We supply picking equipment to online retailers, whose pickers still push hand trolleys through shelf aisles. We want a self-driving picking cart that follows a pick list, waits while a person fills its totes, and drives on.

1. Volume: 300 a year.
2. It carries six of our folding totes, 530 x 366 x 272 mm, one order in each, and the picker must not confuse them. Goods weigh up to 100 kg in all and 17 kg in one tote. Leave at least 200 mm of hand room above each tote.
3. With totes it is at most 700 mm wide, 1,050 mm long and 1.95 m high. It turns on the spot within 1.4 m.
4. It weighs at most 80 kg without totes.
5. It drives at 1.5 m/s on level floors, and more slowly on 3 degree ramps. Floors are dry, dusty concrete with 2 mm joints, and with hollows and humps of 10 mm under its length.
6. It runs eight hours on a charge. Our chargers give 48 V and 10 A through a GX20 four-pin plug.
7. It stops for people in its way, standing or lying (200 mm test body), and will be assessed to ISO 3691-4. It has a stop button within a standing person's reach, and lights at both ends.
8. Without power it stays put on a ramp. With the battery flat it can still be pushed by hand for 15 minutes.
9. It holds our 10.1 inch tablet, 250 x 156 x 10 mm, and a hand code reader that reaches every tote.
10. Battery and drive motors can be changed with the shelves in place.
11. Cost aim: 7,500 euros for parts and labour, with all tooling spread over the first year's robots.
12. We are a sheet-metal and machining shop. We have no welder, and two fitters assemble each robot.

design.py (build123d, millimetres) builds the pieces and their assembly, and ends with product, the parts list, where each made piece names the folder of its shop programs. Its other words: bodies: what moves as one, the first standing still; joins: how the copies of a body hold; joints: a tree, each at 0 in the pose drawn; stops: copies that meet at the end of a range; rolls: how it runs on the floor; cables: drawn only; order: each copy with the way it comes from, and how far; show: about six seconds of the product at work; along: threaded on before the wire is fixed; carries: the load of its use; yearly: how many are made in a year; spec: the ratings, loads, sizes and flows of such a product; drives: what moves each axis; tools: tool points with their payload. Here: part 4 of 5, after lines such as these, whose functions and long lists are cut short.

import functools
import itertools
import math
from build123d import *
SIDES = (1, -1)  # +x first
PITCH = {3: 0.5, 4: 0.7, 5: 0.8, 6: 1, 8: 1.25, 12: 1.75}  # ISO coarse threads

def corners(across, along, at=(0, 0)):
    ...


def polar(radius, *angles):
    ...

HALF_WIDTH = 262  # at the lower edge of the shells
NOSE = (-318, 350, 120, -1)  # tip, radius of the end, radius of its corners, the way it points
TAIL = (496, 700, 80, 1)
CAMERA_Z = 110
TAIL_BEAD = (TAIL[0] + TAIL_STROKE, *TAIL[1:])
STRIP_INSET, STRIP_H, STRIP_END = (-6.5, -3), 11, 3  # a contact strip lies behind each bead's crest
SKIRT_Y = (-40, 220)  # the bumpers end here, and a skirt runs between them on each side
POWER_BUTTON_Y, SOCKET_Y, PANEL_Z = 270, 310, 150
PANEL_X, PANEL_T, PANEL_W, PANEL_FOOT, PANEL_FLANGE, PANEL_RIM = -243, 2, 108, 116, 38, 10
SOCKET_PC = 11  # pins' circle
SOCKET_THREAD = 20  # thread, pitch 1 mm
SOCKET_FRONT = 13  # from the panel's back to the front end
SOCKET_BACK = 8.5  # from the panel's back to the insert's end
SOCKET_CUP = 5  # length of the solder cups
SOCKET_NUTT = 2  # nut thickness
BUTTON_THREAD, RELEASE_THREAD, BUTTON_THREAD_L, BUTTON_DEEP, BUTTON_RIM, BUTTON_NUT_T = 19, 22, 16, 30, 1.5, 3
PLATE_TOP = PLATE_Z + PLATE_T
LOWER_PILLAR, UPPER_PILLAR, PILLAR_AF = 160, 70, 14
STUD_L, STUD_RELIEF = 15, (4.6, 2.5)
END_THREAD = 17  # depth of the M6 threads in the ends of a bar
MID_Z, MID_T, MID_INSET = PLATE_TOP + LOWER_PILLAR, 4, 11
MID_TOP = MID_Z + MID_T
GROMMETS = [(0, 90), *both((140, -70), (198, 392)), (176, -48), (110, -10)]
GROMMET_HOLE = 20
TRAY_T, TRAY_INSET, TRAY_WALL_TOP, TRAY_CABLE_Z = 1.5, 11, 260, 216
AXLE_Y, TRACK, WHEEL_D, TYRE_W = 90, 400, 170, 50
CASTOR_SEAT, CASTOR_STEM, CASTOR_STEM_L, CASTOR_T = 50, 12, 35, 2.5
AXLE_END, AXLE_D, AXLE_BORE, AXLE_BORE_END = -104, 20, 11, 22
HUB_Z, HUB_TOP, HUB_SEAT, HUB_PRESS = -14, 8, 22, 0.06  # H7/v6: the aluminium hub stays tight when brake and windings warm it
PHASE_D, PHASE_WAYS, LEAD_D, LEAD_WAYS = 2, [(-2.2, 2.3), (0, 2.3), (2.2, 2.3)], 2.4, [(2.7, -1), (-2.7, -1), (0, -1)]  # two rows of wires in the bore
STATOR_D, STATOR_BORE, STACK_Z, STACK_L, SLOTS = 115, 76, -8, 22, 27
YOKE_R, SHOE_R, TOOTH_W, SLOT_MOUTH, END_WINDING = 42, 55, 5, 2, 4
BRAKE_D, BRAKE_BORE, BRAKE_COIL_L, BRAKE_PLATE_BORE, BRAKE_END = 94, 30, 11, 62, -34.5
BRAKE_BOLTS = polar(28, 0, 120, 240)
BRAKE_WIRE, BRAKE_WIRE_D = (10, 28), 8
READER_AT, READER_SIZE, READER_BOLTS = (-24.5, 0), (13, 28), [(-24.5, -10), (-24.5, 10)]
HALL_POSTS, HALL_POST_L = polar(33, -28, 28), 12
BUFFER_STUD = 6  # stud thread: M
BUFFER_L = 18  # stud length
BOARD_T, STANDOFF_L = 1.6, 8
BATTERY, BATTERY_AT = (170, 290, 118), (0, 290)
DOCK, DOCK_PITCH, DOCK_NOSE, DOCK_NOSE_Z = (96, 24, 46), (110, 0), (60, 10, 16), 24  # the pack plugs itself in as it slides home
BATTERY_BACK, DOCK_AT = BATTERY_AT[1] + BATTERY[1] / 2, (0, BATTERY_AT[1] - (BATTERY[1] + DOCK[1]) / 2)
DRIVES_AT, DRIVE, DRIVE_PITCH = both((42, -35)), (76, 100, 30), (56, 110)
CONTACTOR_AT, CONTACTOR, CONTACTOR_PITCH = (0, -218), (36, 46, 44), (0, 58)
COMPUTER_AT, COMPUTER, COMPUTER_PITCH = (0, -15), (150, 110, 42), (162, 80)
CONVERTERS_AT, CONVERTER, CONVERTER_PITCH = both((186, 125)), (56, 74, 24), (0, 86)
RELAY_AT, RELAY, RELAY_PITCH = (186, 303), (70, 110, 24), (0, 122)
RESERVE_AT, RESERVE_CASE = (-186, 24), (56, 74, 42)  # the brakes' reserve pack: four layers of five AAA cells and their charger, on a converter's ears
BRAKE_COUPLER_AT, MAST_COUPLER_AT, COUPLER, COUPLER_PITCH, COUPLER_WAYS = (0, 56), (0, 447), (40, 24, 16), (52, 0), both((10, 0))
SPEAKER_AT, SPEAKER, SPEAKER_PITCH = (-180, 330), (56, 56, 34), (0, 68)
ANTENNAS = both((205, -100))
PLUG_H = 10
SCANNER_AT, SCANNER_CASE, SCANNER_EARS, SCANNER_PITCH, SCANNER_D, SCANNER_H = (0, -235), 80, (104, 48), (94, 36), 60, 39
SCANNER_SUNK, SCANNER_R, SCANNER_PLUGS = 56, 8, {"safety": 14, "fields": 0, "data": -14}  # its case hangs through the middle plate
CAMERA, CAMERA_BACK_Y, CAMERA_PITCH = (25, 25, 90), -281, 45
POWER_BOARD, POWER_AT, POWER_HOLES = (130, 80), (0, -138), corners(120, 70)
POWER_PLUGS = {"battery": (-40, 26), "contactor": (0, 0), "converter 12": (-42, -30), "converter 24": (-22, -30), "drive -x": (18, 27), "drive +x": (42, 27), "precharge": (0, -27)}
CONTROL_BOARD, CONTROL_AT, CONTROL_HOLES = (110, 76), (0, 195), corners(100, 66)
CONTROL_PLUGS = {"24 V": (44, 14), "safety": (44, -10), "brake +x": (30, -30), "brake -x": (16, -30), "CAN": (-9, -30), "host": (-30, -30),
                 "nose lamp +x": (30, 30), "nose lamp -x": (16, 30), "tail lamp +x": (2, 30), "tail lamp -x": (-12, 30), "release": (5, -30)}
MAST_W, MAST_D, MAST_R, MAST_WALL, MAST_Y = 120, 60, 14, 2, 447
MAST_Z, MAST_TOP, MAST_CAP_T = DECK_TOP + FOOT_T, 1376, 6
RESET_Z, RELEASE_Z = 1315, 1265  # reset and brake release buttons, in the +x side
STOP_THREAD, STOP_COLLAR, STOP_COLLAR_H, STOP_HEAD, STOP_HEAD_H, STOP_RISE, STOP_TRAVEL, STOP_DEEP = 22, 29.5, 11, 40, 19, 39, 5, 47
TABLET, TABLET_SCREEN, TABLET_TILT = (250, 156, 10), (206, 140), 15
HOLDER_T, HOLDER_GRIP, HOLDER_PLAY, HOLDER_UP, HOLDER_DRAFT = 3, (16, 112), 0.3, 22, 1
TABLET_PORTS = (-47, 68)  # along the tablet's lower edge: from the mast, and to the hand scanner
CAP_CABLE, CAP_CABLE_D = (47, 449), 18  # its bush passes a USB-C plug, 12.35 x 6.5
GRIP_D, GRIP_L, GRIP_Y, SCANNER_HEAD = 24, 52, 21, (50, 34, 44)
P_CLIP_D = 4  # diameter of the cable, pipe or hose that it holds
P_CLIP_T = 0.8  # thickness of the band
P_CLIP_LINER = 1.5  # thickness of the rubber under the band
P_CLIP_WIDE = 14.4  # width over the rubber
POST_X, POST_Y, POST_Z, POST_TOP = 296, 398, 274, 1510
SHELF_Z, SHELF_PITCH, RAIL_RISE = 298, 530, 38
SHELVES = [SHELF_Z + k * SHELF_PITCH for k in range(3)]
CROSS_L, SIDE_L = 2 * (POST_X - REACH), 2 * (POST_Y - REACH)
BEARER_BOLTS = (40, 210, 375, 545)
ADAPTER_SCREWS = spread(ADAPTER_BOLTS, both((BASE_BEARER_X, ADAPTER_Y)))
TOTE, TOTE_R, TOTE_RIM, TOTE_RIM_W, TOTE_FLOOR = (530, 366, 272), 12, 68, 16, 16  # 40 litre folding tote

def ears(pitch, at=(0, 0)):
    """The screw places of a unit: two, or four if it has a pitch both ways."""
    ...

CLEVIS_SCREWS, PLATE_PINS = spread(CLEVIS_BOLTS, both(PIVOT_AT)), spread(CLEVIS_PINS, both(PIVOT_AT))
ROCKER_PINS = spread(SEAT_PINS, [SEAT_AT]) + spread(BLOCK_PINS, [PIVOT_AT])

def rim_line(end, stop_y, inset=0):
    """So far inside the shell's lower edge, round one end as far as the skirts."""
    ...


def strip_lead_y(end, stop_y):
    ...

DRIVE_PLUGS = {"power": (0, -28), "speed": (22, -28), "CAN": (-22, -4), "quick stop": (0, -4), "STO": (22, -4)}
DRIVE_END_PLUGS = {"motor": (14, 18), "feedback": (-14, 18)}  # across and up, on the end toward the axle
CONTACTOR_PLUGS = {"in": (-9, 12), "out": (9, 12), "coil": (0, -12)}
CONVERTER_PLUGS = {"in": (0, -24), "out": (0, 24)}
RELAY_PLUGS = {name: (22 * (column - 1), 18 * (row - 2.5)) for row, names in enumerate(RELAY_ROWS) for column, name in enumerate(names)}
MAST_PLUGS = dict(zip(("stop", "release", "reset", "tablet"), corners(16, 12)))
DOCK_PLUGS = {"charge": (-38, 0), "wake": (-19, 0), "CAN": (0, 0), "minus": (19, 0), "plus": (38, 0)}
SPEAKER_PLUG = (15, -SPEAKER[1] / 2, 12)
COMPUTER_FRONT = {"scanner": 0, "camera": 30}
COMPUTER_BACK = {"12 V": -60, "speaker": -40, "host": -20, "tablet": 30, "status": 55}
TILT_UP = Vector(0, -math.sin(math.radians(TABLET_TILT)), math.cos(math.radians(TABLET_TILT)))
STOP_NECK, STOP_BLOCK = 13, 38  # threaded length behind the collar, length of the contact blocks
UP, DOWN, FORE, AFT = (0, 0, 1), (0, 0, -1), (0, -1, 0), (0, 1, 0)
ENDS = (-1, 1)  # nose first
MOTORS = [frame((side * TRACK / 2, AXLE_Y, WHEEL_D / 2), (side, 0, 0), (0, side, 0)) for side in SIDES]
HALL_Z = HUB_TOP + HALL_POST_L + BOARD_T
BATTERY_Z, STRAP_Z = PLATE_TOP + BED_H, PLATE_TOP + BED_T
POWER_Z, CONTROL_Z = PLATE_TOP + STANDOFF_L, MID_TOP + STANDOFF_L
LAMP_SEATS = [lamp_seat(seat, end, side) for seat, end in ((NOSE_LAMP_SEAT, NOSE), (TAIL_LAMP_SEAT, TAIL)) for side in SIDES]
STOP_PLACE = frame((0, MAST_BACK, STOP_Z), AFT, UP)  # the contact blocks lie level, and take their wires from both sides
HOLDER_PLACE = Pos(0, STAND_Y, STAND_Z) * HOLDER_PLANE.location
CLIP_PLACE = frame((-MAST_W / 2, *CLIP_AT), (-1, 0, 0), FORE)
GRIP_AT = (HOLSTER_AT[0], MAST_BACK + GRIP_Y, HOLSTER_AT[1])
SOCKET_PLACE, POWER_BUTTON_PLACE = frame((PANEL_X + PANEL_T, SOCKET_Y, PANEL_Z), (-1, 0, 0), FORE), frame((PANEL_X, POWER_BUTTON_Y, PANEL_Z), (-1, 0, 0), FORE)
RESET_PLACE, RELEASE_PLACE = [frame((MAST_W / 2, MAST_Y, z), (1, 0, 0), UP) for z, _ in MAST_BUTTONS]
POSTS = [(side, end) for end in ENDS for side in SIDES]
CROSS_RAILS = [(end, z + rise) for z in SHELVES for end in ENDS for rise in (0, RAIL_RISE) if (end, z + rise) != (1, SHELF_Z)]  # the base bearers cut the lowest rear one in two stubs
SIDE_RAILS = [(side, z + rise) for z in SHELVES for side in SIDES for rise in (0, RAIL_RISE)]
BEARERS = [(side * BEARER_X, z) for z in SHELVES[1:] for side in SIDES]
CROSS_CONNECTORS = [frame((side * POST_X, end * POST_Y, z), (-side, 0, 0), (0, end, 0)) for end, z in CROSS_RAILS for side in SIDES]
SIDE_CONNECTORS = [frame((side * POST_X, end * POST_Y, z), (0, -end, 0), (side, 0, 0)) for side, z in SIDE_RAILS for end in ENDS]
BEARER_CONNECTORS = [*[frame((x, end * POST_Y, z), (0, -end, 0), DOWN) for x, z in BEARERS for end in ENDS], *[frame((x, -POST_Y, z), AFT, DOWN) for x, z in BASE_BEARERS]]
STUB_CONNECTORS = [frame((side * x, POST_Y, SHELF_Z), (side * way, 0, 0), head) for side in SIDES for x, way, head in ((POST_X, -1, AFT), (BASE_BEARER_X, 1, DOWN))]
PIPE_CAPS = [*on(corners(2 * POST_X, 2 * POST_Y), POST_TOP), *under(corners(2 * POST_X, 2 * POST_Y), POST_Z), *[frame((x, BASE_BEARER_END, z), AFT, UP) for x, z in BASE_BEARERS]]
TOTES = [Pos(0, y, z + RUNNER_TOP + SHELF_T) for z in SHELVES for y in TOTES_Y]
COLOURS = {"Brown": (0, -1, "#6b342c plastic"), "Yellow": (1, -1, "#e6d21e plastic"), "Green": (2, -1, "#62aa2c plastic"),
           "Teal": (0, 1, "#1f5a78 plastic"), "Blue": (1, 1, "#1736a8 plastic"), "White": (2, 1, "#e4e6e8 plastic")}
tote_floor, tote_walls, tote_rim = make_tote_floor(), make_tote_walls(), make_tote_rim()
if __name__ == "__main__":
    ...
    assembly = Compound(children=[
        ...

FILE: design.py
        *[place * Pos(0, 0, TOTE_FLOOR) * tote_walls for place in TOTES],  # Tote walls
        *[place * Pos(0, 0, TOTE[2] - TOTE_RIM) * tote_rim for place in TOTES],  # Tote rim
    ])


# ================================================================ the harness
BEND = 3.6  # radius of a bend, in cable diameters


def cable(d, colour, *way):
    """A cable by its corners, which are rounded. A corner is a point on the frame, or (body, point)."""
    bodies, points = zip(*[(c[0], Vector(c[1])) if isinstance(c[0], str) else ("frame", Vector(c)) for c in [tuple(c) for c in way]])
    runs = [(b - a).normalized() for a, b in zip(points, points[1:])]
    marks = [(bodies[0], points[0], runs[0])]
    for body, corner, into, out in zip(bodies[1:], points[1:], runs, runs[1:]):
        tangent = BEND * d * math.tan(math.radians(into.get_angle(out)) / 2)
        marks += [(body, corner - into * tangent, into), (body, corner + out * tangent, out)] if tangent > 0.2 else [(body, corner, into)]
    marks.append((bodies[-1], points[-1], runs[-1]))
    return {"d": d, "finish": f"{colour} rubber", "through": [[body, list(point), list(run)] for body, point, run in marks]}


def plug(at, offset, z):
    return at[0] + offset[0], at[1] + offset[1], z


def level(z, *points):
    """Corners at one height, above or below these points."""
    return [(x, y, z) for x, y, *_ in points]


def arch(start, stop, z, *between):
    """Up out of one plug, along at this height, and down into the other."""
    return [start, *level(z, start, *between, stop), stop]


def shifted(point, x=0, y=0, z=0):
    return point[0] + x, point[1] + y, point[2] + z


POWER = {name: plug(POWER_AT, at, POWER_Z + BOARD_T) for name, at in POWER_PLUGS.items()}
CONTROL = {name: plug(CONTROL_AT, at, CONTROL_Z + BOARD_T) for name, at in CONTROL_PLUGS.items()}
SWITCH = {name: plug(CONTACTOR_AT, at, PLATE_TOP + CONTACTOR[2] + PLUG_H) for name, at in CONTACTOR_PLUGS.items()}
SAFETY = {name: plug(RELAY_AT, at, MID_TOP + RELAY[2] + PLUG_H) for name, at in RELAY_PLUGS.items()}
SERVO = [{**{name: plug(drive, at, PLATE_TOP + DRIVE[2] + PLUG_H) for name, at in DRIVE_PLUGS.items()},
          **{name: plug(drive, (x, DRIVE[1] / 2 + PLUG_H), PLATE_TOP + z) for name, (x, z) in DRIVE_END_PLUGS.items()}} for drive in DRIVES_AT]
RAIL_24, RAIL_12 = [{name: plug(converter_at, at, MID_TOP + CONVERTER[2] + PLUG_H) for name, at in CONVERTER_PLUGS.items()} for converter_at in CONVERTERS_AT]
PC = {name: plug(COMPUTER_AT, (x, way * (COMPUTER[1] / 2 + PLUG_H)), TRAY_CABLE_Z) for ports, way in ((COMPUTER_FRONT, -1), (COMPUTER_BACK, 1)) for name, x in ports.items()}
PACK = {name: plug(DOCK_AT, at, BATTERY_Z + DOCK[2] + PLUG_H) for name, at in DOCK_PLUGS.items()}
RESERVE = {name: plug(RESERVE_AT, at, MID_TOP + RESERVE_CASE[2] + PLUG_H) for name, at in CONVERTER_PLUGS.items()}
RESERVE_LEADS_Z = 255
BRAKE_WAYS = [plug(BRAKE_COUPLER_AT, at, PLATE_TOP + COUPLER[2] + PLUG_H) for at in COUPLER_WAYS]
MAST_WAYS = {name: plug(MAST_COUPLER_AT, at, MID_TOP + COUPLER[2] + PLUG_H) for name, at in MAST_PLUGS.items()}
SCANNER = {name: plug(SCANNER_AT, (x, SCANNER_D / 2 + 6), MID_TOP + 11) for name, x in SCANNER_PLUGS.items()}
MIDDLE_WAY, RIGHT_WAY, LEFT_WAY, RIGHT_TAIL_WAY, LEFT_TAIL_WAY, OUTER_WAY, DRIVE_WAY = [(x, y, 0) for x, y in GROMMETS]
SIDE_NAMES = ("+x", "-x")
SIDE_BODIES = ("right", "left")


def at(place, *point):
    return tuple((place * Pos(*point)).position)


def motor_cables(k):
    """Three phases, the Hall and encoder leads and the brake's pair lie in two rows in the axle, and hang in a loop beyond it."""
    side, body = SIDES[k], f"{SIDE_BODIES[k]} rocker"
    early, late = HUB_TOP + 4, HUB_TOP + 10.5
    hall_way, encoder_way, brake_way = LEAD_WAYS

    def wire(d, colour, x, y, bend_z, inside, outside):
        local = [*inside[::-1], (x, y, bend_z), (x, y, AXLE_END - 8)]
        return cable(d, colour, *[(body, at(MOTORS[k], *point)) for point in local], *outside)

    def loop(x, y, end, shift):
        axis = at(MOTORS[k], x, y, 0)
        return [(end[0] + shift, axis[1], axis[2]), (end[0] + shift, end[1] + 26, end[2]), shifted(end, shift)]

    links = STACK_Z + STACK_L + END_WINDING - 1.5
    phases = [wire(PHASE_D, colour, x, y, early, [(x, 19, early), (2 * x - 5, 32, links), (2 * x - 5, math.sqrt((YOKE_R - 1) ** 2 - (2 * x - 5) ** 2), links)], loop(x, y, SERVO[k]["motor"], 2 * x))
              for (x, y), colour in zip(PHASE_WAYS, ("yellow", "green", "blue"))]
    hall = wire(LEAD_D, "grey", *hall_way, late, [(hall_way[0], 18, late), (22, 18, late), (31, 22, HALL_Z - BOARD_T - 1.2)], loop(*hall_way, SERVO[k]["feedback"], 3))
    encoder = wire(LEAD_D, "black", *encoder_way, late, [(encoder_way[0], 22, late), (READER_AT[0], 22, late), (READER_AT[0], 6, late)], loop(*encoder_way, SERVO[k]["feedback"], -3))
    coupler = BRAKE_WAYS[k]
    brake_lead = wire(LEAD_D, "red", *brake_way, late, [(0, 14, late), (*BRAKE_WIRE, late), (*BRAKE_WIRE, HUB_Z)], [*level(WHEEL_D / 2 + brake_way[1], (coupler[0], AXLE_Y), coupler), coupler])
    riser, socket = shifted(MIDDLE_WAY, side * 3, -3), CONTROL[f"brake {SIDE_NAMES[k]}"]
    fixed_lead = cable(LEAD_D, "red", *level(PLATE_TOP + COUPLER[2] / 2, (riser[0], coupler[1] + COUPLER[1] / 2), riser), *level(226 + 4 * k, riser, socket), socket)
    return [*phases, hall, encoder, brake_lead, fixed_lead]


def lamp_pair(k):
    """A red and a black core, side by side. Their loop lets the shell be drawn back 200, to reach the lamp's plug."""
    side, socket = SIDES[k % 2], CONTROL[f"{('nose', 'tail')[k // 2]} lamp {SIDE_NAMES[k % 2]}"]
    cores = []
    for core, colour in zip(SIDES, ("red", "black")):
        pin, pad, behind = shifted(socket, -core), at(LAMP_SEATS[k], core, 0, -BOARD_T), at(LAMP_SEATS[k], core, 0, -26)
        if k < 2:
            hole, rise = shifted((RIGHT_WAY, LEFT_WAY)[k], side * 5.5, core), (side * 165 + core, -104)
            way = [*level(239 + core, pin, (side * 88, 150), (side * 160, 0), hole), *level(66 + core, hole, rise), *level(pad[2] + core, rise)]
        else:
            hole = shifted((RIGHT_TAIL_WAY, LEFT_TAIL_WAY)[k - 2], -side * 5.5, core)
            way = [*level(216 + core, pin, (side * 48, 300), (side * 48, 416), (side * 170, 416), hole), *level(174 + core, hole, (side * 165, 290)), *level(pad[2] + core, (side * 140, 290))]
        cores.append(cable(1.5, colour, pin, *way, behind, pad))
    return cores


def coiled_cord():
    """From the tablet's lower edge it runs through its clip, hangs in open coils, and in close ones makes a bight to the hand reader's grip: 2.7 m in all."""
    port, clip = at(HOLDER_PLACE, TABLET_PORTS[1], HOLDER_T, HOLDER_T + TABLET[2] / 2), at(CLIP_PLACE, 0, 0, P_CLIP_T + P_CLIP_LINER + P_CLIP_D / 2)
    radius, leads, heel = 12, [15] * 36 + [6] * 98, shifted(GRIP_AT, z=-GRIP_L)  # the lead of each quarter turn
    top = shifted(clip, -2 * radius, radius, -36)
    middle = Bezier(top, shifted(top, z=-130), shifted(heel, -105, 12, -40), shifted(heel, -14, z=-38))
    coils = []
    for quarter, (lead, along) in enumerate(zip(leads, itertools.accumulate(leads)), 1):
        run = middle % (along / sum(leads))
        out = run.cross(Vector(AFT)).cross(run).normalized().rotate(Axis((0, 0, 0), run), 90 * quarter + 180)
        coils.append(["frame", list(middle @ (along / sum(leads)) + out * radius), list(run.cross(out) * radius + run * lead / math.tau)])
    held = [["frame", list(shifted(clip, z=side * (P_CLIP_WIDE / 2 + 1))), list(DOWN)] for side in SIDES]
    return {"d": P_CLIP_D, "finish": "black rubber", "through": [["frame", list(port), list(-TILT_UP)], *held, *coils, ["frame", list(heel), list(UP)]]}


def power_cables():
    into_board = [shifted(POWER["battery"], side * 3.6) for side in SIDES]
    coil, precharge, feed = shifted(RIGHT_WAY, -5, -1), shifted(OUTER_WAY, -3), (90, -62)
    return [
        *[cable(5, colour, *arch(PACK[pole], socket, 152, (PACK[pole][0], 40), (socket[0], y))) for pole, socket, y, colour in zip(("plus", "minus"), into_board, (-75, -55), ("red", "black"))],
        *[cable(4, "red", *arch(shifted(POWER["contactor"], dx), SWITCH[end], 108)) for dx, end in ((-3.6, "in"), (3.6, "out"))],
        *[cable(6, "orange", *arch(POWER[f"drive {name}"], servo["power"], 100)) for name, servo in zip(SIDE_NAMES, SERVO)],
        *[cable(5, "red", POWER[name], *level(126, POWER[name], (side * feed[0], feed[1]), hole), *level(246, hole, rail["in"]), rail["in"])
          for name, side, hole, rail in (("converter 24", 1, shifted(RIGHT_WAY, 0, 5), RAIL_24), ("converter 12", -1, shifted(LEFT_WAY, 0, 5), RAIL_12))],
        cable(3, "yellow", SAFETY["contactor"], *level(257, SAFETY["contactor"], coil), *level(116, coil, SWITCH["coil"]), SWITCH["coil"]),
        cable(3, "orange", SAFETY["precharge"], *level(257, SAFETY["precharge"], (192, 210), (176, 180), precharge), *level(140, precharge, (100, -20), POWER["precharge"]), POWER["precharge"]),
        cable(3, "red", *arch(shifted(RAIL_24["out"], 4.5), SAFETY["24 V"], 238, (196, 172), (196, 236))),
        cable(3, "red", *arch(shifted(RAIL_24["out"], -4.5), CONTROL["24 V"], 238, (120, 190))),
        cable(3, "red", RAIL_24["out"], *level(242.5, RAIL_24["out"], (170, 112), (80, 62), (-110, 62)), *level(RESERVE_LEADS_Z, (-130, RESERVE["in"][1]), RESERVE["in"]), RESERVE["in"]),
        cable(4, "red", RAIL_12["out"], *level(246, RAIL_12["out"], (-90, 130)), shifted(PC["12 V"], y=30), PC["12 V"]),
    ]


def panel_cables():
    """They stay on the chassis, clear of the battery's way out."""
    lane, pilot_way = -BATTERY[0] / 2 - 11, shifted(LEFT_TAIL_WAY, -5, -1)
    pilot, charge = [at(SOCKET_PLACE, 0, up, -SOCKET_BACK - SOCKET_CUP / 2) for _, up in polar(SOCKET_PC / 2, 45, -45)]
    button = at(POWER_BUTTON_PLACE, 0, 0, -BUTTON_DEEP)
    return [
        cable(6, "red", PACK["charge"], *level(charge[2], PACK["charge"], (lane, DOCK_AT[1]), (lane, SOCKET_Y)), charge),
        cable(3, "grey", PACK["wake"], *level(PANEL_Z + 15, PACK["wake"], (lane, DOCK_AT[1]), (lane, 288)), shifted(button, 40), button),
        cable(4, "grey", SAFETY["pilot"], *level(257, SAFETY["pilot"], (-150, 388), pilot_way), *level(pilot[2], pilot_way, (pilot_way[0], SOCKET_Y)), pilot),
    ]


def safety_cables():
    sto, edge_z = shifted(MIDDLE_WAY, 3, 3), PLATE_TOP + 2.5
    nose_edge, tail_edge = shifted(OUTER_WAY, 3), shifted(RIGHT_TAIL_WAY, 3, -3)
    nose_y, tail_y, strip_x = strip_lead_y(NOSE, SKIRT_Y[0]), strip_lead_y(TAIL, SKIRT_Y[1]), HALF_WIDTH - STRIP_INSET[1]

    def to_drive(name, colour, high, hole, low, socket, *between):
        start = SAFETY[name]
        return cable(3, colour, start, *level(high, start, (141, start[1]), hole), *level(low, hole, *between, socket), socket)

    def forward(name, high):
        start = SAFETY[name]
        return [start, *level(high, start, (132, start[1]), (130, 240), (95, 150))]

    def to_scanner(name, high, through, socket):
        return cable(3, "yellow", *forward(name, high), (95, -108, high), *level(through, (4, -108), (4, -145)), shifted(socket, y=20), socket)

    return [
        cable(3, "yellow", *arch(SAFETY["brakes"], CONTROL["safety"], 242, (80, 225))),
        cable(3, "yellow", SAFETY["STO"], *level(246, SAFETY["STO"], (150, 200), sto), *level(112, sto, shifted(SERVO[0]["STO"], 3)), shifted(SERVO[0]["STO"], 3)),
        cable(3, "yellow", *arch(shifted(SERVO[0]["STO"], -3), SERVO[1]["STO"], 92, (22, -20))),
        to_drive("quick stop", "yellow", 250, shifted(DRIVE_WAY, 0, 4), 120, shifted(SERVO[0]["quick stop"], 3)),
        cable(3, "yellow", *arch(shifted(SERVO[0]["quick stop"], -3), SERVO[1]["quick stop"], 86, (0, -12))),
        to_drive("speed +x", "grey", 254, shifted(DRIVE_WAY, -3, -2), 100, SERVO[0]["speed"]),
        to_drive("speed -x", "grey", 258, shifted(DRIVE_WAY, 3, -3), 108, SERVO[1]["speed"], (70, -80)),
        to_scanner("scanner", 250, TRAY_CABLE_Z - 3, SCANNER["safety"]),
        to_scanner("fields", 254, TRAY_CABLE_Z + 3, SCANNER["fields"]),
        cable(3, "blue", *forward("status", 258), (70, 105, 258), shifted(PC["status"], y=24), PC["status"]),
        cable(3, "yellow", *level(edge_z, (strip_x, nose_y), (228, nose_y)), (204, -64, 60), *level(110, nose_edge), *level(252, nose_edge, (196, 60), (196, 222), SAFETY["nose edge"]), SAFETY["nose edge"]),
        cable(3, "yellow", *level(edge_z, (strip_x, tail_y), (238, tail_y)), *level(150, (238, tail_y), tail_edge), *level(243, tail_edge, SAFETY["tail edge"]), SAFETY["tail edge"]),
    ]


def mast_cables():
    """Each lead of the mast is plugged into the coupler under its foot, which the tail cover hides."""
    def fixed(x, straight):
        start = (x, MAST_COUPLER_AT[1] - COUPLER[1] / 2, MID_TOP + COUPLER[2] / 2)
        return start, shifted(start, y=-straight)

    def to_button(d, name, place, x):
        start, back = MAST_WAYS[name], at(place, 0, 0, -BUTTON_DEEP)
        return cable(d, "grey", start, *level(MAST_Z + 60, start), (x, *back[1:]), back)

    tablet_port = [at(HOLDER_PLACE, TABLET_PORTS[0], y, HOLDER_T + TABLET[2] / 2) for y in (-6, HOLDER_T)]
    cores = []
    for block, end in corners(2, 2):  # two cores to each of the stop button's two contact blocks
        pin, entry = shifted(MAST_WAYS["stop"], 1.2 * end, 1.2 * block), at(STOP_PLACE, 5 * block, end * (STOP_BLOCK / 2 - 6), 8 - STOP_DEEP)
        outside = shifted(entry, end * (20 + 2 * block))
        cores.append(cable(2, "yellow", pin, *level(MAST_Z + 60, pin), shifted(outside, y=-12, z=-120), outside, entry))
    return [
        *cores, cable(4, "yellow", *fixed(15, 30), *level(243, (70, SAFETY["stop"][1]), SAFETY["stop"]), SAFETY["stop"]),
        to_button(3, "reset", RESET_PLACE, 0), cable(3, "grey", *fixed(9, 30), *level(248, (66, SAFETY["reset"][1]), SAFETY["reset"]), SAFETY["reset"]),
        to_button(5, "release", RELEASE_PLACE, 8), cable(3, "grey", *fixed(3, 34), *level(248, (66, 339), (160, 339), SAFETY["release"]), SAFETY["release"]),
        cable(3, "red", *fixed(-9, 40), *level(232, (-5, 330), CONTROL["release"]), CONTROL["release"]),
        cable(3, "red", *fixed(-15, 26), *level(252, (-60, 360), (-140, 300)), *level(RESERVE_LEADS_Z, (-140, 100), RESERVE["out"]), RESERVE["out"]),
        cable(4, "black", MAST_WAYS["tablet"], *level(MAST_Z + 60, MAST_WAYS["tablet"]), (0, MAST_Y + 15, MAST_Z + 200), (15, MAST_Y + 13, RESET_Z + 8), *level(MAST_TOP - 16, CAP_CABLE), *tablet_port),
        cable(4, "black", *fixed(-3, 70), *level(230, (20, 330), (64, 300), (64, 140)), shifted(PC["tablet"], y=24), PC["tablet"]),
    ]

def signal_cables():
    can, camera = shifted(MIDDLE_WAY, -3, 3), shifted(RIGHT_WAY, 0.5, -5)
    camera_top = (0, CAMERA_BACK_Y - CAMERA[1] / 2, CAMERA_Z + CAMERA[2] / 2)
    speaker = plug(SPEAKER_AT, SPEAKER_PLUG, MID_TOP + SPEAKER_PLUG[2])
    return [
        cable(3, "violet", CONTROL["CAN"], *level(220, CONTROL["CAN"], can), *level(104, can, shifted(SERVO[1]["CAN"], -3)), shifted(SERVO[1]["CAN"], -3)),
        cable(3, "violet", *arch(shifted(SERVO[1]["CAN"], 3), shifted(SERVO[0]["CAN"], -3), 82, (-22, -54))),
        cable(3, "violet", *arch(shifted(SERVO[0]["CAN"], 3), PACK["CAN"], 132, (11, 60), (11, 105))),
        cable(3, "black", PC["host"], shifted(PC["host"], y=20), *level(TRAY_CABLE_Z + 8, CONTROL["host"]), CONTROL["host"]),
        cable(2.5, "black", PC["speaker"], shifted(PC["speaker"], y=40), *level(speaker[2], (-84, 170), (-84, 277), (speaker[0], 277)), speaker),
        cable(5, "blue", SCANNER["data"], shifted(SCANNER["data"], y=20), shifted(PC["scanner"], -3, -65), shifted(PC["scanner"], -3)),
        cable(4, "black", camera_top, *level(171, camera_top, (75, -275), (140, -170), camera), *level(TRAY_CABLE_Z, camera, (100, -92)), shifted(PC["camera"], y=-19), PC["camera"]),
        *[cable(2, "black", (x, y, MID_TOP - 8), *level(160, (x, y), shifted(hole, -side * 4.5, -5)), *level(205, shifted(hole, -side * 4.5, -5), (side * 110, -75), (side * 100, -30), (side * COMPUTER[0] / 2, -30)))
          for side, (x, y), hole in zip(SIDES, ANTENNAS, (RIGHT_WAY, LEFT_WAY))],
    ]


def harness():
    return [*power_cables(), *panel_cables(), *safety_cables(), *mast_cables(), *signal_cables(), *[core for k in range(len(LAMP_SEATS)) for core in lamp_pair(k)],
            *motor_cables(0), *motor_cables(1), coiled_cord()]


# ================================================================ pieces, joins and order of assembly
def copies(piece, count, first=1):
    return [f"{piece}-{k}" for k in range(first, first + count)]


def share(piece, each, k):
    """The copies of a piece that belong to unit k, where each unit has so many."""
    return copies(piece, each, each * k + 1)


def made(name, material, finish):
    return {name: {"folder": name.lower().replace(" ", "_"), "material": material, "finish": finish}}


def bought(name, sold_as, finish, grams, material=None, **more):
    return {name: {"bought": sold_as, "finish": finish, "grams": grams, **({"material": material} if material else {}), **more}}


def thread(male, d, start, stop, pitch=None):
    return {"male": male, "d": d, "pitch": pitch or PITCH[d], "from": list(start), "to": list(stop)}


def standoff_entry(name, length):
    return bought(name, f"male-female hexagon standoff M3 x {length} + 6, 5.5 across flats, brass", "brass", round(0.22 * length, 1), "brass",
                  threads=[thread(True, 3, (0, 0, -0.75), (0, 0, -6)), thread(False, 3, (0, 0, length), (0, 0, length - 6))])


STEEL, SHEET_ALU, BAR_ALU, EXTRUDED = "mild steel S235", "aluminium 5052-H32", "aluminium 6061-T6", "aluminium 6063-T6"
SILVER, BLACK = "#a4a9ae paint", "black paint"
LIT = "#2f6bff plastic"
MOTOR = "frameless outrunner torque motor 128 x 22, 48 V, 27 slots, 30 poles, 8 N m, 15 N m peak"
BRAKE = "slim spring-applied brake 8 N m, 24 V, 94 x 20.5"
ENCODER = "magnetic ring encoder 58 x 40, 4096 counts, 5 V"
CASTOR = "swivel stem castor 75 x 25, polyurethane tread, 100 high, 20 trail, M12 x 35, 75 kg"
STOP = "emergency stop button 22 mm, 40 mm head, twist release, 2 NC"
BUFFER = "rubber foot with stud 25 x 10, M6 x 18, 28 kg"
SOCKET = "GX aviation connector, 20 mm panel socket, 4 pins, 250 V, 10 A"
P_CLIP = "P-clip 4 mm, band 12 wide, rubber-lined steel, M5"
TABLET_NAME, TOTE_NAME = "10.1 inch tablet, 1280 x 800, USB-C", "folding tote 530 x 366 x 272"
# Screws that clamp metal, and the pillars' studs, go in with medium thread lock; those on plastic, rubber or a board have a nylon patch. They are listed plain
STANDARD = {"ISO7380 M3x6": ["Hall screw", "Board screw", "Camera screw"], "ISO7380 M3x10": ["Reader screw"], "ISO7380 M4x6": ["Guard screw", "Panel screw"],
            "ISO7380 M4x8": ["Unit screw", "Dock screw", "Camera foot screw", "Shell screw", "Top cover screw", "Bearer screw", "Holster screw"], "ISO7380 M4x10": ["Tray screw"],
            "ISO7380 M5x8": ["Skirt screw", "Tie screw", "Clip screw"], "ISO7380 M5x10": ["Stand screw", "Adapter screw"], "ISO7380 M5x12": ["Bumper screw", "Mast foot screw"],
            "ISO7380 M6x10": ["Bracket screw", "Clevis screw", "Strap screw"], "ISO7380 M6x16": ["Pillar screw"], "ISO7040 M12": ["Castor nut"],
            "ISO4762 M4x12": ["Side cover screw"], "ISO4762 M4x25": ["Brake screw"], "ISO4762 M6x30": ["Block screw"], "ISO4762 M6x45": ["Clamp screw"],
            "ISO10642 M4x8": ["Holder screw"], "ISO10642 M6x20": ["Deck screw", "Mast screw", "Pivot screw"], "TAPPING 2.2x6.5": ["Lamp screw"], "ISO2338 6x16": ["Brake drive pin"],
            "BEARING 6004": ["Cover bearing inner ring", "Cover bearing outer ring"], "BEARING 6003": ["Drum bearing inner ring", "Drum bearing outer ring"]}
LENSES = ["Right nose lens", "Left nose lens", "Right tail lens", "Left tail lens"]
TRIMS = [(colour, kind) for colour in COLOURS for kind in ("post", "side", "cross") if (colour, kind) != ("Teal", "cross")]


def pieces():
    entries = [
        made("Bottom plate", SHEET_ALU, BLACK), made("Skirt", SHEET_ALU, BLACK), made("Middle plate", SHEET_ALU, "aluminium"), made("Load deck", SHEET_ALU, "aluminium"),
        made("Lower pillar", BAR_ALU, "aluminium"), made("Upper pillar", BAR_ALU, "aluminium"), made("Castor bracket", SHEET_ALU, "aluminium"),
        made("Castor guard", "PVC", "dark grey plastic"), made("Wheel guard", SHEET_ALU, "aluminium"), made("Service panel", SHEET_ALU, BLACK),
        made("Battery tray", SHEET_ALU, "aluminium"), made("Battery strap", SHEET_ALU, "aluminium"), made("Battery keeper", SHEET_ALU, "aluminium"), made("Battery pad", "foam", "black foam"),
        made("Camera bracket", SHEET_ALU, "aluminium"), made("Scanner tray", SHEET_ALU, BLACK),
        made("Rocker", SHEET_ALU, "aluminium"), made("Axle seat", BAR_ALU, "aluminium"), made("Clamp cap", STEEL, "zinc steel"), made("Stop post", BAR_ALU, "aluminium"),
        made("Pivot block", BAR_ALU, "aluminium"), made("Pivot pin", "hardened shaft steel", "steel"), made("Pivot clevis", SHEET_ALU, "aluminium"),
        made("Tail castor guard", "PVC", "dark grey plastic"), made("Castor roof", SHEET_ALU, "aluminium"),
        made("Axle", "alloy steel 42CrMo4", "blackened steel"), made("Stator hub", BAR_ALU, "aluminium"), made("Drum", BAR_ALU, "aluminium"), made("Side cover", BAR_ALU, "aluminium"),
        made("Tyre", "rubber NR", "black rubber"),
        *[made(name, "FR4", "green plastic") for name in ("Hall board", "Power board", "Control board", "Lamp board")],
        made("Nose bumper", "rubber EPDM", "black rubber"), made("Tail bumper", "rubber EPDM", "black rubber"),
        made("Nose bumper core", "foam", "black foam"), made("Tail bumper core", "foam", "black foam"),
        *[made(name, "ABS", SILVER) for name in ("Nose shell", "Tail shell", "Top cover", "Tail cover")], made("Camera bezel", "PA12", SILVER), made("Camera window", "acrylic", "#101014 plastic"),
        *[made(name, "PA12", LIT) for name in LENSES],
        made("Mast", EXTRUDED, SILVER), made("Mast foot", SHEET_ALU, "aluminium"), made("Mast cap", SHEET_ALU, BLACK), made("Mast tie", STEEL, BLACK), made("Tablet stand", STEEL, BLACK),
        made("Tablet holder", "ABS", "#26282c plastic"), made("Holster", "PETG", "black plastic"), made("Code card", "PET", "white plastic"),
        *[made(name, EXTRUDED, "aluminium") for name in ("Post", "Cross rail", "Side rail", "Stub rail", "Base bearer", "Adapter rail")], made("Tote runner", "PVC", "#4a4f57 plastic"),
        made("Shelf panel", SHEET_ALU, "#3a3e44 paint"),
        *[{f"{colour} {kind} trim": {"folder": f"{kind}_trim", "material": "PVC", "finish": COLOURS[colour][2]}} for colour, kind in TRIMS],

        *[{name: {"bought": size}} for size, names in STANDARD.items() for name in names],
        standoff_entry("Standoff", STANDOFF_L), standoff_entry("Hall post", HALL_POST_L),
        bought("Key", "parallel key DIN6885 A 6 x 6 x 14, steel C45", "steel", 4, "steel C45"),
        bought("Shaft seal", "rotary shaft seal 20 x 35 x 7, type A, nbr", "black rubber", 8, "rubber NBR"),
        bought("Pivot bush", "flanged composite bush 16 x 18 x 17, flange 24", "tin-plated steel", 8.3, "mild steel strip with sintered bronze and PTFE lining"),
        bought("Spring pin", "slotted spring pin ISO 8752 5 x 24, heavy duty, 17.54 kN", "oiled spring steel", 2.2, "spring steel"),
        bought("Buffer stud", BUFFER, "zinc steel", 9.9, "zinc steel", threads=[thread(True, BUFFER_STUD, (0, 0, 0), (0, 0, BUFFER_L))]), bought("Buffer", BUFFER, "black rubber", 4, "rubber"),
        bought("Drum plug", "closed rubber grommet for a 20 mm hole, 2.5 mm panel", "black rubber", 1, "rubber EPDM"),
        bought("Keeper screw", "knurled thumb screw M6 x 10, flat head 24", "zinc steel", 19, "zinc steel", threads=[thread(True, 6, (0, 0, 0), (0, 0, -10))]),
        bought("Wire seal", "neutral-cure silicone sealant, poured round the wires", "light grey rubber", 1, "silicone"),
        bought("Cord clip band", P_CLIP, "zinc steel", 3.9, "zinc steel"), bought("Cord clip liner", P_CLIP, "black rubber", 0.5, "rubber", flexible=True),
        *[bought(name, f"nylon snap bush for a {hole} mm hole, {panel} mm panel", "black plastic", 1, "PA6", flexible=True)
          for name, hole, panel in (("Grommet", GROMMET_HOLE, MID_T), ("Tray grommet", GROMMET_HOLE, TRAY_T), ("Cap grommet", CAP_CABLE_D, MAST_CAP_T))],
        bought("Stator stack", MOTOR, "steel", 660), bought("Stator windings", MOTOR, "copper", 260), bought("Rotor magnet ring", MOTOR, "nickel", 440),
        bought("Brake body", BRAKE, "blackened steel", 560, threads=[thread(False, 4, (x, y, HUB_Z), (x, y, HUB_Z - BRAKE_COIL_L + 1)) for x, y in BRAKE_BOLTS]),
        bought("Brake disc", BRAKE, "#6a5a48 plastic", 45),
        bought("Encoder ring", ENCODER, "black plastic", 20), bought("Encoder reader", ENCODER, "black plastic", 6),
        bought("Castor plate", CASTOR, "zinc steel", 105, threads=[thread(True, CASTOR_STEM, (0, 0, 0), (0, 0, CASTOR_STEM_L))]),
        bought("Castor fork", CASTOR, "zinc steel", 194), bought("Castor wheel", CASTOR, "dark grey rubber", 87),
        bought("Battery", "lithium-ion battery pack 48 V 25 Ah with management board, CAN, thermistors, 40 A fuse, precharge and a switched charge port with 15 A fuse", "#2a4f8f plastic", 6800),
        bought("Battery dock", "floating blind-mate battery connector, 2 x 50 A, 2 x 20 A for charging and 6 signal contacts", "black plastic", 90),
        bought("Brake reserve pack", "nickel-metal hydride reserve pack 24 V 0.8 Ah with its own charger and 3 A fuse", "dark grey plastic", 300),
        bought("Brake coupler", "panel coupler for two keyed locking plugs, 5 A", "light grey plastic", 15),
        bought("Mast coupler", "panel coupler for four keyed locking plugs, 5 A", "light grey plastic", 22),
        *[bought(f"{end} contact strip", f"safety contact strip 11 x 3.5, {length:.0f} long, with 8.2 kohm end resistor and lead", "black rubber", round(0.04 * length), "rubber EPDM")
          for end, length in zip(("Nose", "Tail"), [rim_line(bead, y, sum(STRIP_INSET) / 2).length - 2 * STRIP_END for bead, y in zip((NOSE, TAIL_BEAD), SKIRT_Y)])],
        bought("Servo drive", "servo drive 48 V, 15 A rated, 30 A peak, CANopen, safe torque off, two-channel quick-stop (SS1) input, encoder and Hall outputs, 24 V logic supply", "dark grey paint", 300),
        bought("Contactor", "DC contactor 48 V 50 A, 24 V coil with suppressor", "black plastic", 150),
        bought("Converter 24 V", "DC-DC converter 48 V to 24 V, 5 A, fused", "aluminium", 160), bought("Converter 12 V", "DC-DC converter 48 V to 12 V, 10 A, fused", "aluminium", 160),
        bought("Safety relay", "configurable safety controller 24 V with speed monitor for two axes, inputs for stop button, scanner and two contact strips, manual or automatic reset for each input, "
               "2 undelayed safe outputs, 4 field-select outputs, 4 separately delayed contacts of 6 A, serial status port", "yellow plastic", 320),
        bought("Computer", "fanless computer 12 V 30 W with inertial unit and wireless LAN", "dark grey paint", 750),
        bought("Speaker", "boxed loudspeaker 8 ohm 3 W", "black plastic", 60),
        bought("Laser scanner", "safety laser scanner 80 x 80 x 95, 270 degrees, four protective fields to 3 m with field-select inputs, two safe outputs, Ethernet, 24 V 5 W", "black plastic", 600),
        bought("Depth camera", "stereo depth camera 90 x 25 x 25, USB 5 V", "#303338 plastic", 72, threads=[thread(False, 3, (x, 0, z), (x, -6, z)) for x, z in ears((0, CAMERA_PITCH))]),
        bought("Antenna", "stub antenna 2.4 and 5 GHz, M5 stud", "black plastic", 12, threads=[thread(True, 5, (0, 0, 0), (0, 0, -8))]),
        bought("Charge socket", SOCKET, "nickel", 14.9, "zinc alloy, nickel plated", threads=[thread(True, SOCKET_THREAD, (0, 0, 0), (0, 0, SOCKET_FRONT), 1)]),
        bought("Socket insert", SOCKET, "black plastic", 2.4, "phenolic"), bought("Socket pins", SOCKET, "brass", 2, "brass, silver plated"),
        bought("Socket nut", SOCKET, "nickel", 2.4, "brass, nickel plated", threads=[thread(False, SOCKET_THREAD, (0, 0, PANEL_T), (0, 0, PANEL_T + SOCKET_NUTT), 1)]),
        bought("Push button", "metal push button 19 mm, momentary, 1 NO, 24 V 2 A", "stainless steel", 22, threads=[thread(True, BUTTON_THREAD, (0, 0, 0), (0, 0, -BUTTON_THREAD_L), 1)]),
        bought("Brake release button", "metal push button 22 mm, momentary, flush, 2 NO and 1 NC, 24 V 3 A", "stainless steel", 34,
               threads=[thread(True, RELEASE_THREAD, (0, 0, 0), (0, 0, -BUTTON_THREAD_L), 1)]),
        *[bought(name, f"panel nut M{d} x 1", "nickel", grams, threads=[thread(False, d, (0, 0, 0), (0, 0, BUTTON_NUT_T), 1)])
          for name, d, grams in (("Button nut", BUTTON_THREAD, 4), ("Release button nut", RELEASE_THREAD, 5))],
        bought("Stop button body", STOP, "black plastic", 20, threads=[thread(True, STOP_THREAD, (0, 0, -0.5), (0, 0, -STOP_NECK), 1.5)]),
        bought("Stop button head", STOP, "#c8181e plastic", 15),
        bought("Stop button nut", STOP, "black plastic", 3, threads=[thread(False, STOP_THREAD, (0, 0, -MAST_WALL), (0, 0, -MAST_WALL - 6), 1.5)]),
        bought("Stop button contacts", STOP, "dark grey plastic", 25),
        bought("Tablet", TABLET_NAME, "black plastic", 440), bought("Tablet screen", TABLET_NAME, "#dbe6f5 plastic", 70),
        bought("Hand code reader", "hand-held bar code reader, USB 5 V", "black plastic", 140),
        bought("Pipe connector", "inner clamp connector for 28 mm ribbed pipe, die-cast, with its M5 screw", "aluminium", 42, "aluminium A380"),
        bought("Rail link", "parallel clamp for two 28 mm ribbed pipes", "aluminium", 28, "aluminium A380"),
        bought("Cross clamp", "cross clamp for two 28 mm ribbed pipes", "aluminium", 20, "aluminium A380"),
        bought("Pipe cap", "inner cap for 28 mm ribbed pipe", "light grey plastic", 3, "PP"),
        bought("Tote floor", TOTE_NAME, "#4f9fe0 plastic", 430, "PP", prop=True), bought("Tote walls", TOTE_NAME, "clear", 650, "PP", prop=True),
        bought("Tote rim", TOTE_NAME, "#4f9fe0 plastic", 370, "PP", prop=True),
    ]
    table = {name: entry for one in entries for name, entry in one.items()}
    table["Code card"]["flexible"] = True
    table["Lower pillar"]["threads"] = [thread(False, 6, (0, 0, LOWER_PILLAR), (0, 0, LOWER_PILLAR - END_THREAD))]
    table["Upper pillar"]["threads"] = [thread(True, 6, (0, 0, -STUD_RELIEF[1]), (0, 0, -STUD_L))]
    return table


FIXED = {"Rocker": 1, "Pivot block": 1, "Pivot bush": 2, "Block screw": 4, "Spring pin": 4, "Axle seat": 1, "Castor roof": 1, "Clamp cap": 1, "Clamp screw": 4,
         "Axle": 1, "Wire seal": 1, "Key": 1, "Stator hub": 1, "Stator stack": 1, "Stator windings": 1, "Brake body": 1, "Brake screw": 3,
         "Encoder reader": 1, "Reader screw": 2, "Hall post": 2, "Hall board": 1, "Hall screw": 2, "Cover bearing inner ring": 1, "Drum bearing inner ring": 1}
TURNING = {"Drum": 1, "Drum plug": 1, "Tyre": 1, "Rotor magnet ring": 1, "Encoder ring": 1, "Side cover": 1, "Side cover screw": 6, "Shaft seal": 1, "Brake drive pin": 4, "Brake disc": 1,
           "Cover bearing outer ring": 1, "Drum bearing outer ring": 1}
PER_DRIVE = FIXED | TURNING


def of_drive(k, *names):
    return [copy for name in names for copy in share(name, PER_DRIVE[name], k)]


def post_at(side, end):
    return f"Post-{POSTS.index((side, end)) + 1}"


def cross_rail_at(end, z):
    return f"Cross rail-{CROSS_RAILS.index((end, z)) + 1}"


def side_rail_at(side, z):
    return f"Side rail-{SIDE_RAILS.index((side, z)) + 1}"


CLEVIS_PIN_NAMES = copies("Spring pin", len(PLATE_PINS), 2 * len(ROCKER_PINS) + 1)
CASTOR_GUARDS = copies("Castor guard", 2) + copies("Tail castor guard", 2)
BEARER_NAMES = copies("Side rail", len(BEARERS), len(SIDE_RAILS) + 1)
# For each connector in turn: the pipe that it is plugged in, and the pipe that it grips
CONNECTIONS = [*[(cross_rail_at(end, z), post_at(side, end)) for end, z in CROSS_RAILS for side in SIDES],
               *[(side_rail_at(side, z), post_at(side, end)) for side, z in SIDE_RAILS for end in ENDS],
               *[(bearer, cross_rail_at(end, z)) for bearer, (_, z) in zip(BEARER_NAMES, BEARERS) for end in ENDS],
               *[(bearer, cross_rail_at(-1, SHELF_Z)) for bearer in copies("Base bearer", 2)],
               *[(f"Stub rail-{k}", pipe) for k, side in enumerate(SIDES, 1) for pipe in (post_at(side, 1), f"Base bearer-{k}")]]
CONNECTORS = list(zip(copies("Pipe connector", len(CONNECTIONS)), CONNECTIONS, CROSS_CONNECTORS + SIDE_CONNECTORS + BEARER_CONNECTORS + STUB_CONNECTORS))
REAR_LINKS = copies("Rail link", 2, len(SIDE_RAILS) // 2 + 1)
RUNNERS = list(zip(copies("Tote runner", 6), copies("Base bearer", 2) + BEARER_NAMES))


def clipped_trims():
    """Each trim, the pipe that it clips on, and the way that it faces."""
    for colour, kind in TRIMS:
        shelf, end, _ = COLOURS[colour]
        seats = {"post": lambda: [(post_at(side, end), way) for side in SIDES for way in ((side, 0, 0), (0, end, 0))],
                 "side": lambda: [(side_rail_at(side, SHELVES[shelf]), (side, 0, 0)) for side in SIDES],
                 "cross": lambda: [(cross_rail_at(end, SHELVES[shelf]), (0, end, 0))]}[kind]()
        for k, (pipe, way) in enumerate(seats, 1):
            yield f"{colour} {kind} trim-{k}", pipe, way


def joins():
    # The bearings' outer rings are bonded as well as pressed, their inner rings are a light push fit (j5) on the standing axle
    # The side cover's spigot is sealed with liquid gasket; code card, post trims, shelf panels, contact strips and the bumpers' cores are held by double-sided foam tape
    in_drive = [("Stator hub", "Axle", "press"), ("Stator stack", "Stator hub", "glue"), ("Cover bearing inner ring", "Axle", "press"), ("Drum bearing inner ring", "Axle", "press"),
                ("Wire seal", "Axle", "glue"), ("Pivot bush", "Pivot block", "press"), ("Rotor magnet ring", "Drum", "glue"), ("Encoder ring", "Drum", "glue"), ("Tyre", "Drum", "overmould"),
                ("Drum plug", "Drum", "snap"), ("Drum bearing outer ring", "Drum", "press"), ("Cover bearing outer ring", "Side cover", "press"),
                ("Shaft seal", "Side cover", "press"), ("Brake drive pin", "Side cover", "press"), ("Spring pin", "Rocker", "press")]
    pinned = [f"{piece}-{k}" for k in (1, 2) for piece in ("Axle seat", "Pivot block")] + copies("Pivot clevis", 2)
    return [
        *[[copy, f"{seat}-{k + 1}", how] for k in range(2) for piece, seat, how in in_drive for copy in of_drive(k, piece)],
        *[[pin, piece, "press"] for k, piece in enumerate(pinned) for pin in share("Spring pin", 2, k)], *[[pin, "Bottom plate-1", "press"] for pin in CLEVIS_PIN_NAMES],
        *[[copy, "Bottom plate-1", "glue"] for copy in CASTOR_GUARDS],
        *[[f"{end} {piece}-1", f"{end} bumper-1", "glue"] for end in ("Nose", "Tail") for piece in ("contact strip", "bumper core")],
        *[[f"Battery pad-{k}", f"Battery strap-{k}", "glue"] for k in (1, 2)],
        *[[copy, "Middle plate-1", "snap"] for copy in copies("Grommet", len(GROMMETS))], ["Tray grommet-1", "Scanner tray-1", "snap"], ["Cap grommet-1", "Mast cap-1", "snap"],
        *[[f"{name}-1", "Nose shell-1" if "nose" in name else "Tail shell-1", "glue"] for name in LENSES],
        ["Camera bezel-1", "Nose shell-1", "glue"], ["Camera window-1", "Camera bezel-1", "glue"],
        ["Socket insert-1", "Charge socket-1", "crimp"],  # as bought: the shell's rear rim is rolled onto it
        ["Tablet-1", "Tablet holder-1", "rests"], ["Hand code reader-1", "Holster-1", "rests"],
        *[[copy, pipe, "clamp"] for copy, pipes, _ in CONNECTORS for pipe in pipes],
        *[[f"Rail link-{k // 2 + 1}", side_rail_at(*rail), "clamp"] for k, rail in enumerate(SIDE_RAILS)],
        *[[link, cross_rail_at(1, z + rise), "clamp"] for link, z in zip(REAR_LINKS, SHELVES[1:]) for rise in (0, RAIL_RISE)],
        *[[f"Cross clamp-{k}", pipe, "clamp"] for k in (1, 2) for pipe in (f"Base bearer-{k}", cross_rail_at(1, SHELF_Z + RAIL_RISE))],
        *[[cap, pipe, "press"] for cap, pipe in zip(copies("Pipe cap", len(PIPE_CAPS)), 2 * copies("Post", 4) + copies("Base bearer", 2))],
        *[[runner, bearer, "snap"] for runner, bearer in RUNNERS],
        *[[f"Shelf panel-{k // 2 + 1}", runner, "glue"] for k, (runner, _) in enumerate(RUNNERS)],
        *[[trim, pipe, "glue"] for trim, pipe, _ in clipped_trims() if "post" in trim], *[[trim, pipe, "snap"] for trim, pipe, _ in clipped_trims()],
        ["Code card-1", "White cross trim-1", "glue"], ["Code card-1", "White post trim-4", "glue"],
        *[[f"Tote floor-{k + 1}", f"Shelf panel-{k // 2 + 1}", "rests"] for k in range(len(TOTES))],
    ]


def put(names, way=None, travel=30):
    names = [names] if isinstance(names, str) else list(names)
    return {"put": names, "from": list(way), "travel": travel} if way else {"put": names}


def from_the_side(names, lift, side=1):
    return {"put": names, "path": [[0, 0, lift], [side * 2 * POST_X, 0, 0]]}


def group(name, first, *steps):
    return {"group": name, "steps": [put(first), *steps]}


def way_of(place, axis=UP):
    return tuple(Vector(at(place, *axis)) - place.position)


def motor_steps(k):
    """The motor is built aside, and goes in from below: with the robot on a hoist it is changed the same way, its plugs drawn at the drive and the brake coupler.

    The brake is energised while the side cover's pins find its disc, and the drum slides on along a mandrel.
    """
    name, out, inward = SIDE_BODIES[k], (SIDES[k], 0, 0), (-SIDES[k], 0, 0)
    part = functools.partial(of_drive, k)
    return [
        group(f"{name} stator", part("Stator hub"), put(part("Stator stack", "Stator windings"), out, 40), put(part("Brake body", "Brake disc"), inward), put(part("Brake screw"), out),
              put(part("Encoder reader", "Hall post"), out), put(part("Reader screw"), out), put(part("Hall board"), out), put(part("Hall screw"), out)),
        group(f"{name} side cover", part("Side cover"), put(part("Cover bearing inner ring", "Cover bearing outer ring"), out), put(part("Brake drive pin"), out), put(part("Shaft seal"), inward)),
        group(f"{name} drum", part("Drum"), {"put": part("Tyre"), "in_place": "poured"}, put(part("Drum bearing inner ring", "Drum bearing outer ring"), inward, 90),
              put(part("Encoder ring"), inward, 80), put(part("Rotor magnet ring"), inward, 70)),
        group(f"{name} motor", part("Axle"), put(part("Key"), DOWN), put(f"@{name} stator", out, 90), {"put": part("Wire seal"), "in_place": "poured"},
              put(f"@{name} side cover", inward, 90), put(f"@{name} drum", out, 90), put(part("Side cover screw"), inward), put(part("Drum plug"), out)),
        put(f"@{name} motor", DOWN, 180), put(part("Clamp cap"), DOWN, 70), put(part("Clamp screw"), DOWN, 70),
    ]


def rocker_steps(k):
    """The rocker is built aside with its pin, and lowered between the lugs."""
    name, part, ways = f"{SIDE_BODIES[k]} rocker", functools.partial(of_drive, k), [(side, 0, 0) for side in SIDES]
    return [
        group(name, part("Pivot block"), *[put(bush, way) for bush, way in zip(part("Pivot bush"), ways)], put(part("Rocker"), UP), put(part("Block screw"), UP, 40),
              put(part("Axle seat"), DOWN), put(part("Spring pin"), UP, 40), put(f"Pivot pin-{k + 1}", ways[k], 90)),
        put(f"@{name}", UP, 130), *[{"put": [screw], "path": [[45 * side, 0, 0], [0, 0, 130]]} for screw, side in zip(share("Pivot screw", 2, k), SIDES)],
    ]


def shell_steps(k, *more):
    end, lamps = ("nose", "tail")[k], (2 * k, 2 * k + 1)
    return [
        *[group(f"lamp {n + 1}", f"{LENSES[n]}-1", put(f"Lamp board-{n + 1}", way_of(LAMP_SEATS[n], DOWN)), put(share("Lamp screw", 2, n), way_of(LAMP_SEATS[n], DOWN))) for n in lamps],
        group(f"{end} shell", f"{end.title()} shell-1", *[put(f"@lamp {n + 1}", way_of(LAMP_SEATS[n], DOWN), 60) for n in lamps], *more),
        put(f"@{end} shell", (FORE, AFT)[k], 430),
    ]


def with_connectors(*pipes):
    """The steps that plug the connectors in the ends of these pipes."""
    return [put(copy, way_of(place, DOWN), 40) for copy, (pipe, _), place in CONNECTORS if pipe in pipes]


def rack_steps():
    across, posts_way = (1, 0, 0), POST_TOP - POST_Z + 60
    steps = [group(pipe, pipe, *with_connectors(pipe)) for pipe in BEARER_NAMES + copies("Stub rail", 2)]
    for k in (0, 1):
        steps.append(group(f"base bearer {k + 1}", f"Base bearer-{k + 1}", *with_connectors(f"Base bearer-{k + 1}"), put(f"@Stub rail-{k + 1}", AFT, 70),
                           put(f"Adapter rail-{k + 1}", DOWN), put(share("Bearer screw", len(BEARER_BOLTS), k), DOWN)))
    lowest = cross_rail_at(-1, SHELF_Z)
    steps.append(group("shelf 1", lowest, *[put(f"@base bearer {k}", (side, 0, 0), 200) for k, side in enumerate(SIDES, 1)], *with_connectors(lowest), put(share("Tote runner", 2, 0), UP)))
    on_posts = []
    for shelf, z in enumerate(SHELVES):
        front_guard, rear_guard = [cross_rail_at(end, z + RAIL_RISE) for end in ENDS]
        if shelf:
            front, rear = [cross_rail_at(end, z) for end in ENDS]
            steps.append(group(f"shelf {shelf + 1}", front, *[put(f"@{bearer}", (side, 0, 0), 200) for bearer, side in zip(BEARER_NAMES[2 * shelf - 2:], SIDES)],
                               put(rear, across, CROSS_L), put(REAR_LINKS[shelf - 1], across, CROSS_L), put(rear_guard, across, CROSS_L), *with_connectors(front, rear, rear_guard),
                               put(share("Tote runner", 2, shelf), UP)))
            on_posts.append(f"@shelf {shelf + 1}")
        for k, side in enumerate(SIDES):
            lower, upper = side_rail_at(side, z), side_rail_at(side, z + RAIL_RISE)
            steps.append(group(f"side {2 * shelf + k + 1}", lower, put(f"Rail link-{2 * shelf + k + 1}", AFT, SIDE_L / 2 + 40), put(upper, AFT, SIDE_L / 2 + 40), *with_connectors(lower, upper)))
        steps.append(group(f"panel {shelf + 1}", f"Shelf panel-{shelf + 1}", *[put(f"@side {2 * shelf + k}", (side, 0, 0), 40) for k, side in enumerate(SIDES, 1)]))
        steps.append(group(front_guard, front_guard, *with_connectors(front_guard)))
        on_posts += [f"@panel {shelf + 1}", f"@{front_guard}"]
        if not shelf:
            steps.append(group(rear_guard, rear_guard, *[put(f"Cross clamp-{k}", (side, 0, 0), 200) for k, side in enumerate(SIDES, 1)], *with_connectors(rear_guard)))
            on_posts.append(f"@{rear_guard}")
    steps.append(group("rack", "@shelf 1", put(copies("Post", 4), UP, 80), *[put(name, UP, posts_way) for name in on_posts],
                       put(copies("Pipe cap", 4), UP), put(copies("Pipe cap", 4, 5), DOWN), put(copies("Pipe cap", 2, 9), AFT)))
    trims = list(clipped_trims())
    return [*steps, put("@rack", UP), from_the_side(copies("Adapter screw", len(ADAPTER_SCREWS)), 100),
            *[put([trim for trim, _, facing in trims if facing == way], way) for way in (across, (-1, 0, 0), FORE, AFT)], put("Code card-1", AFT)]
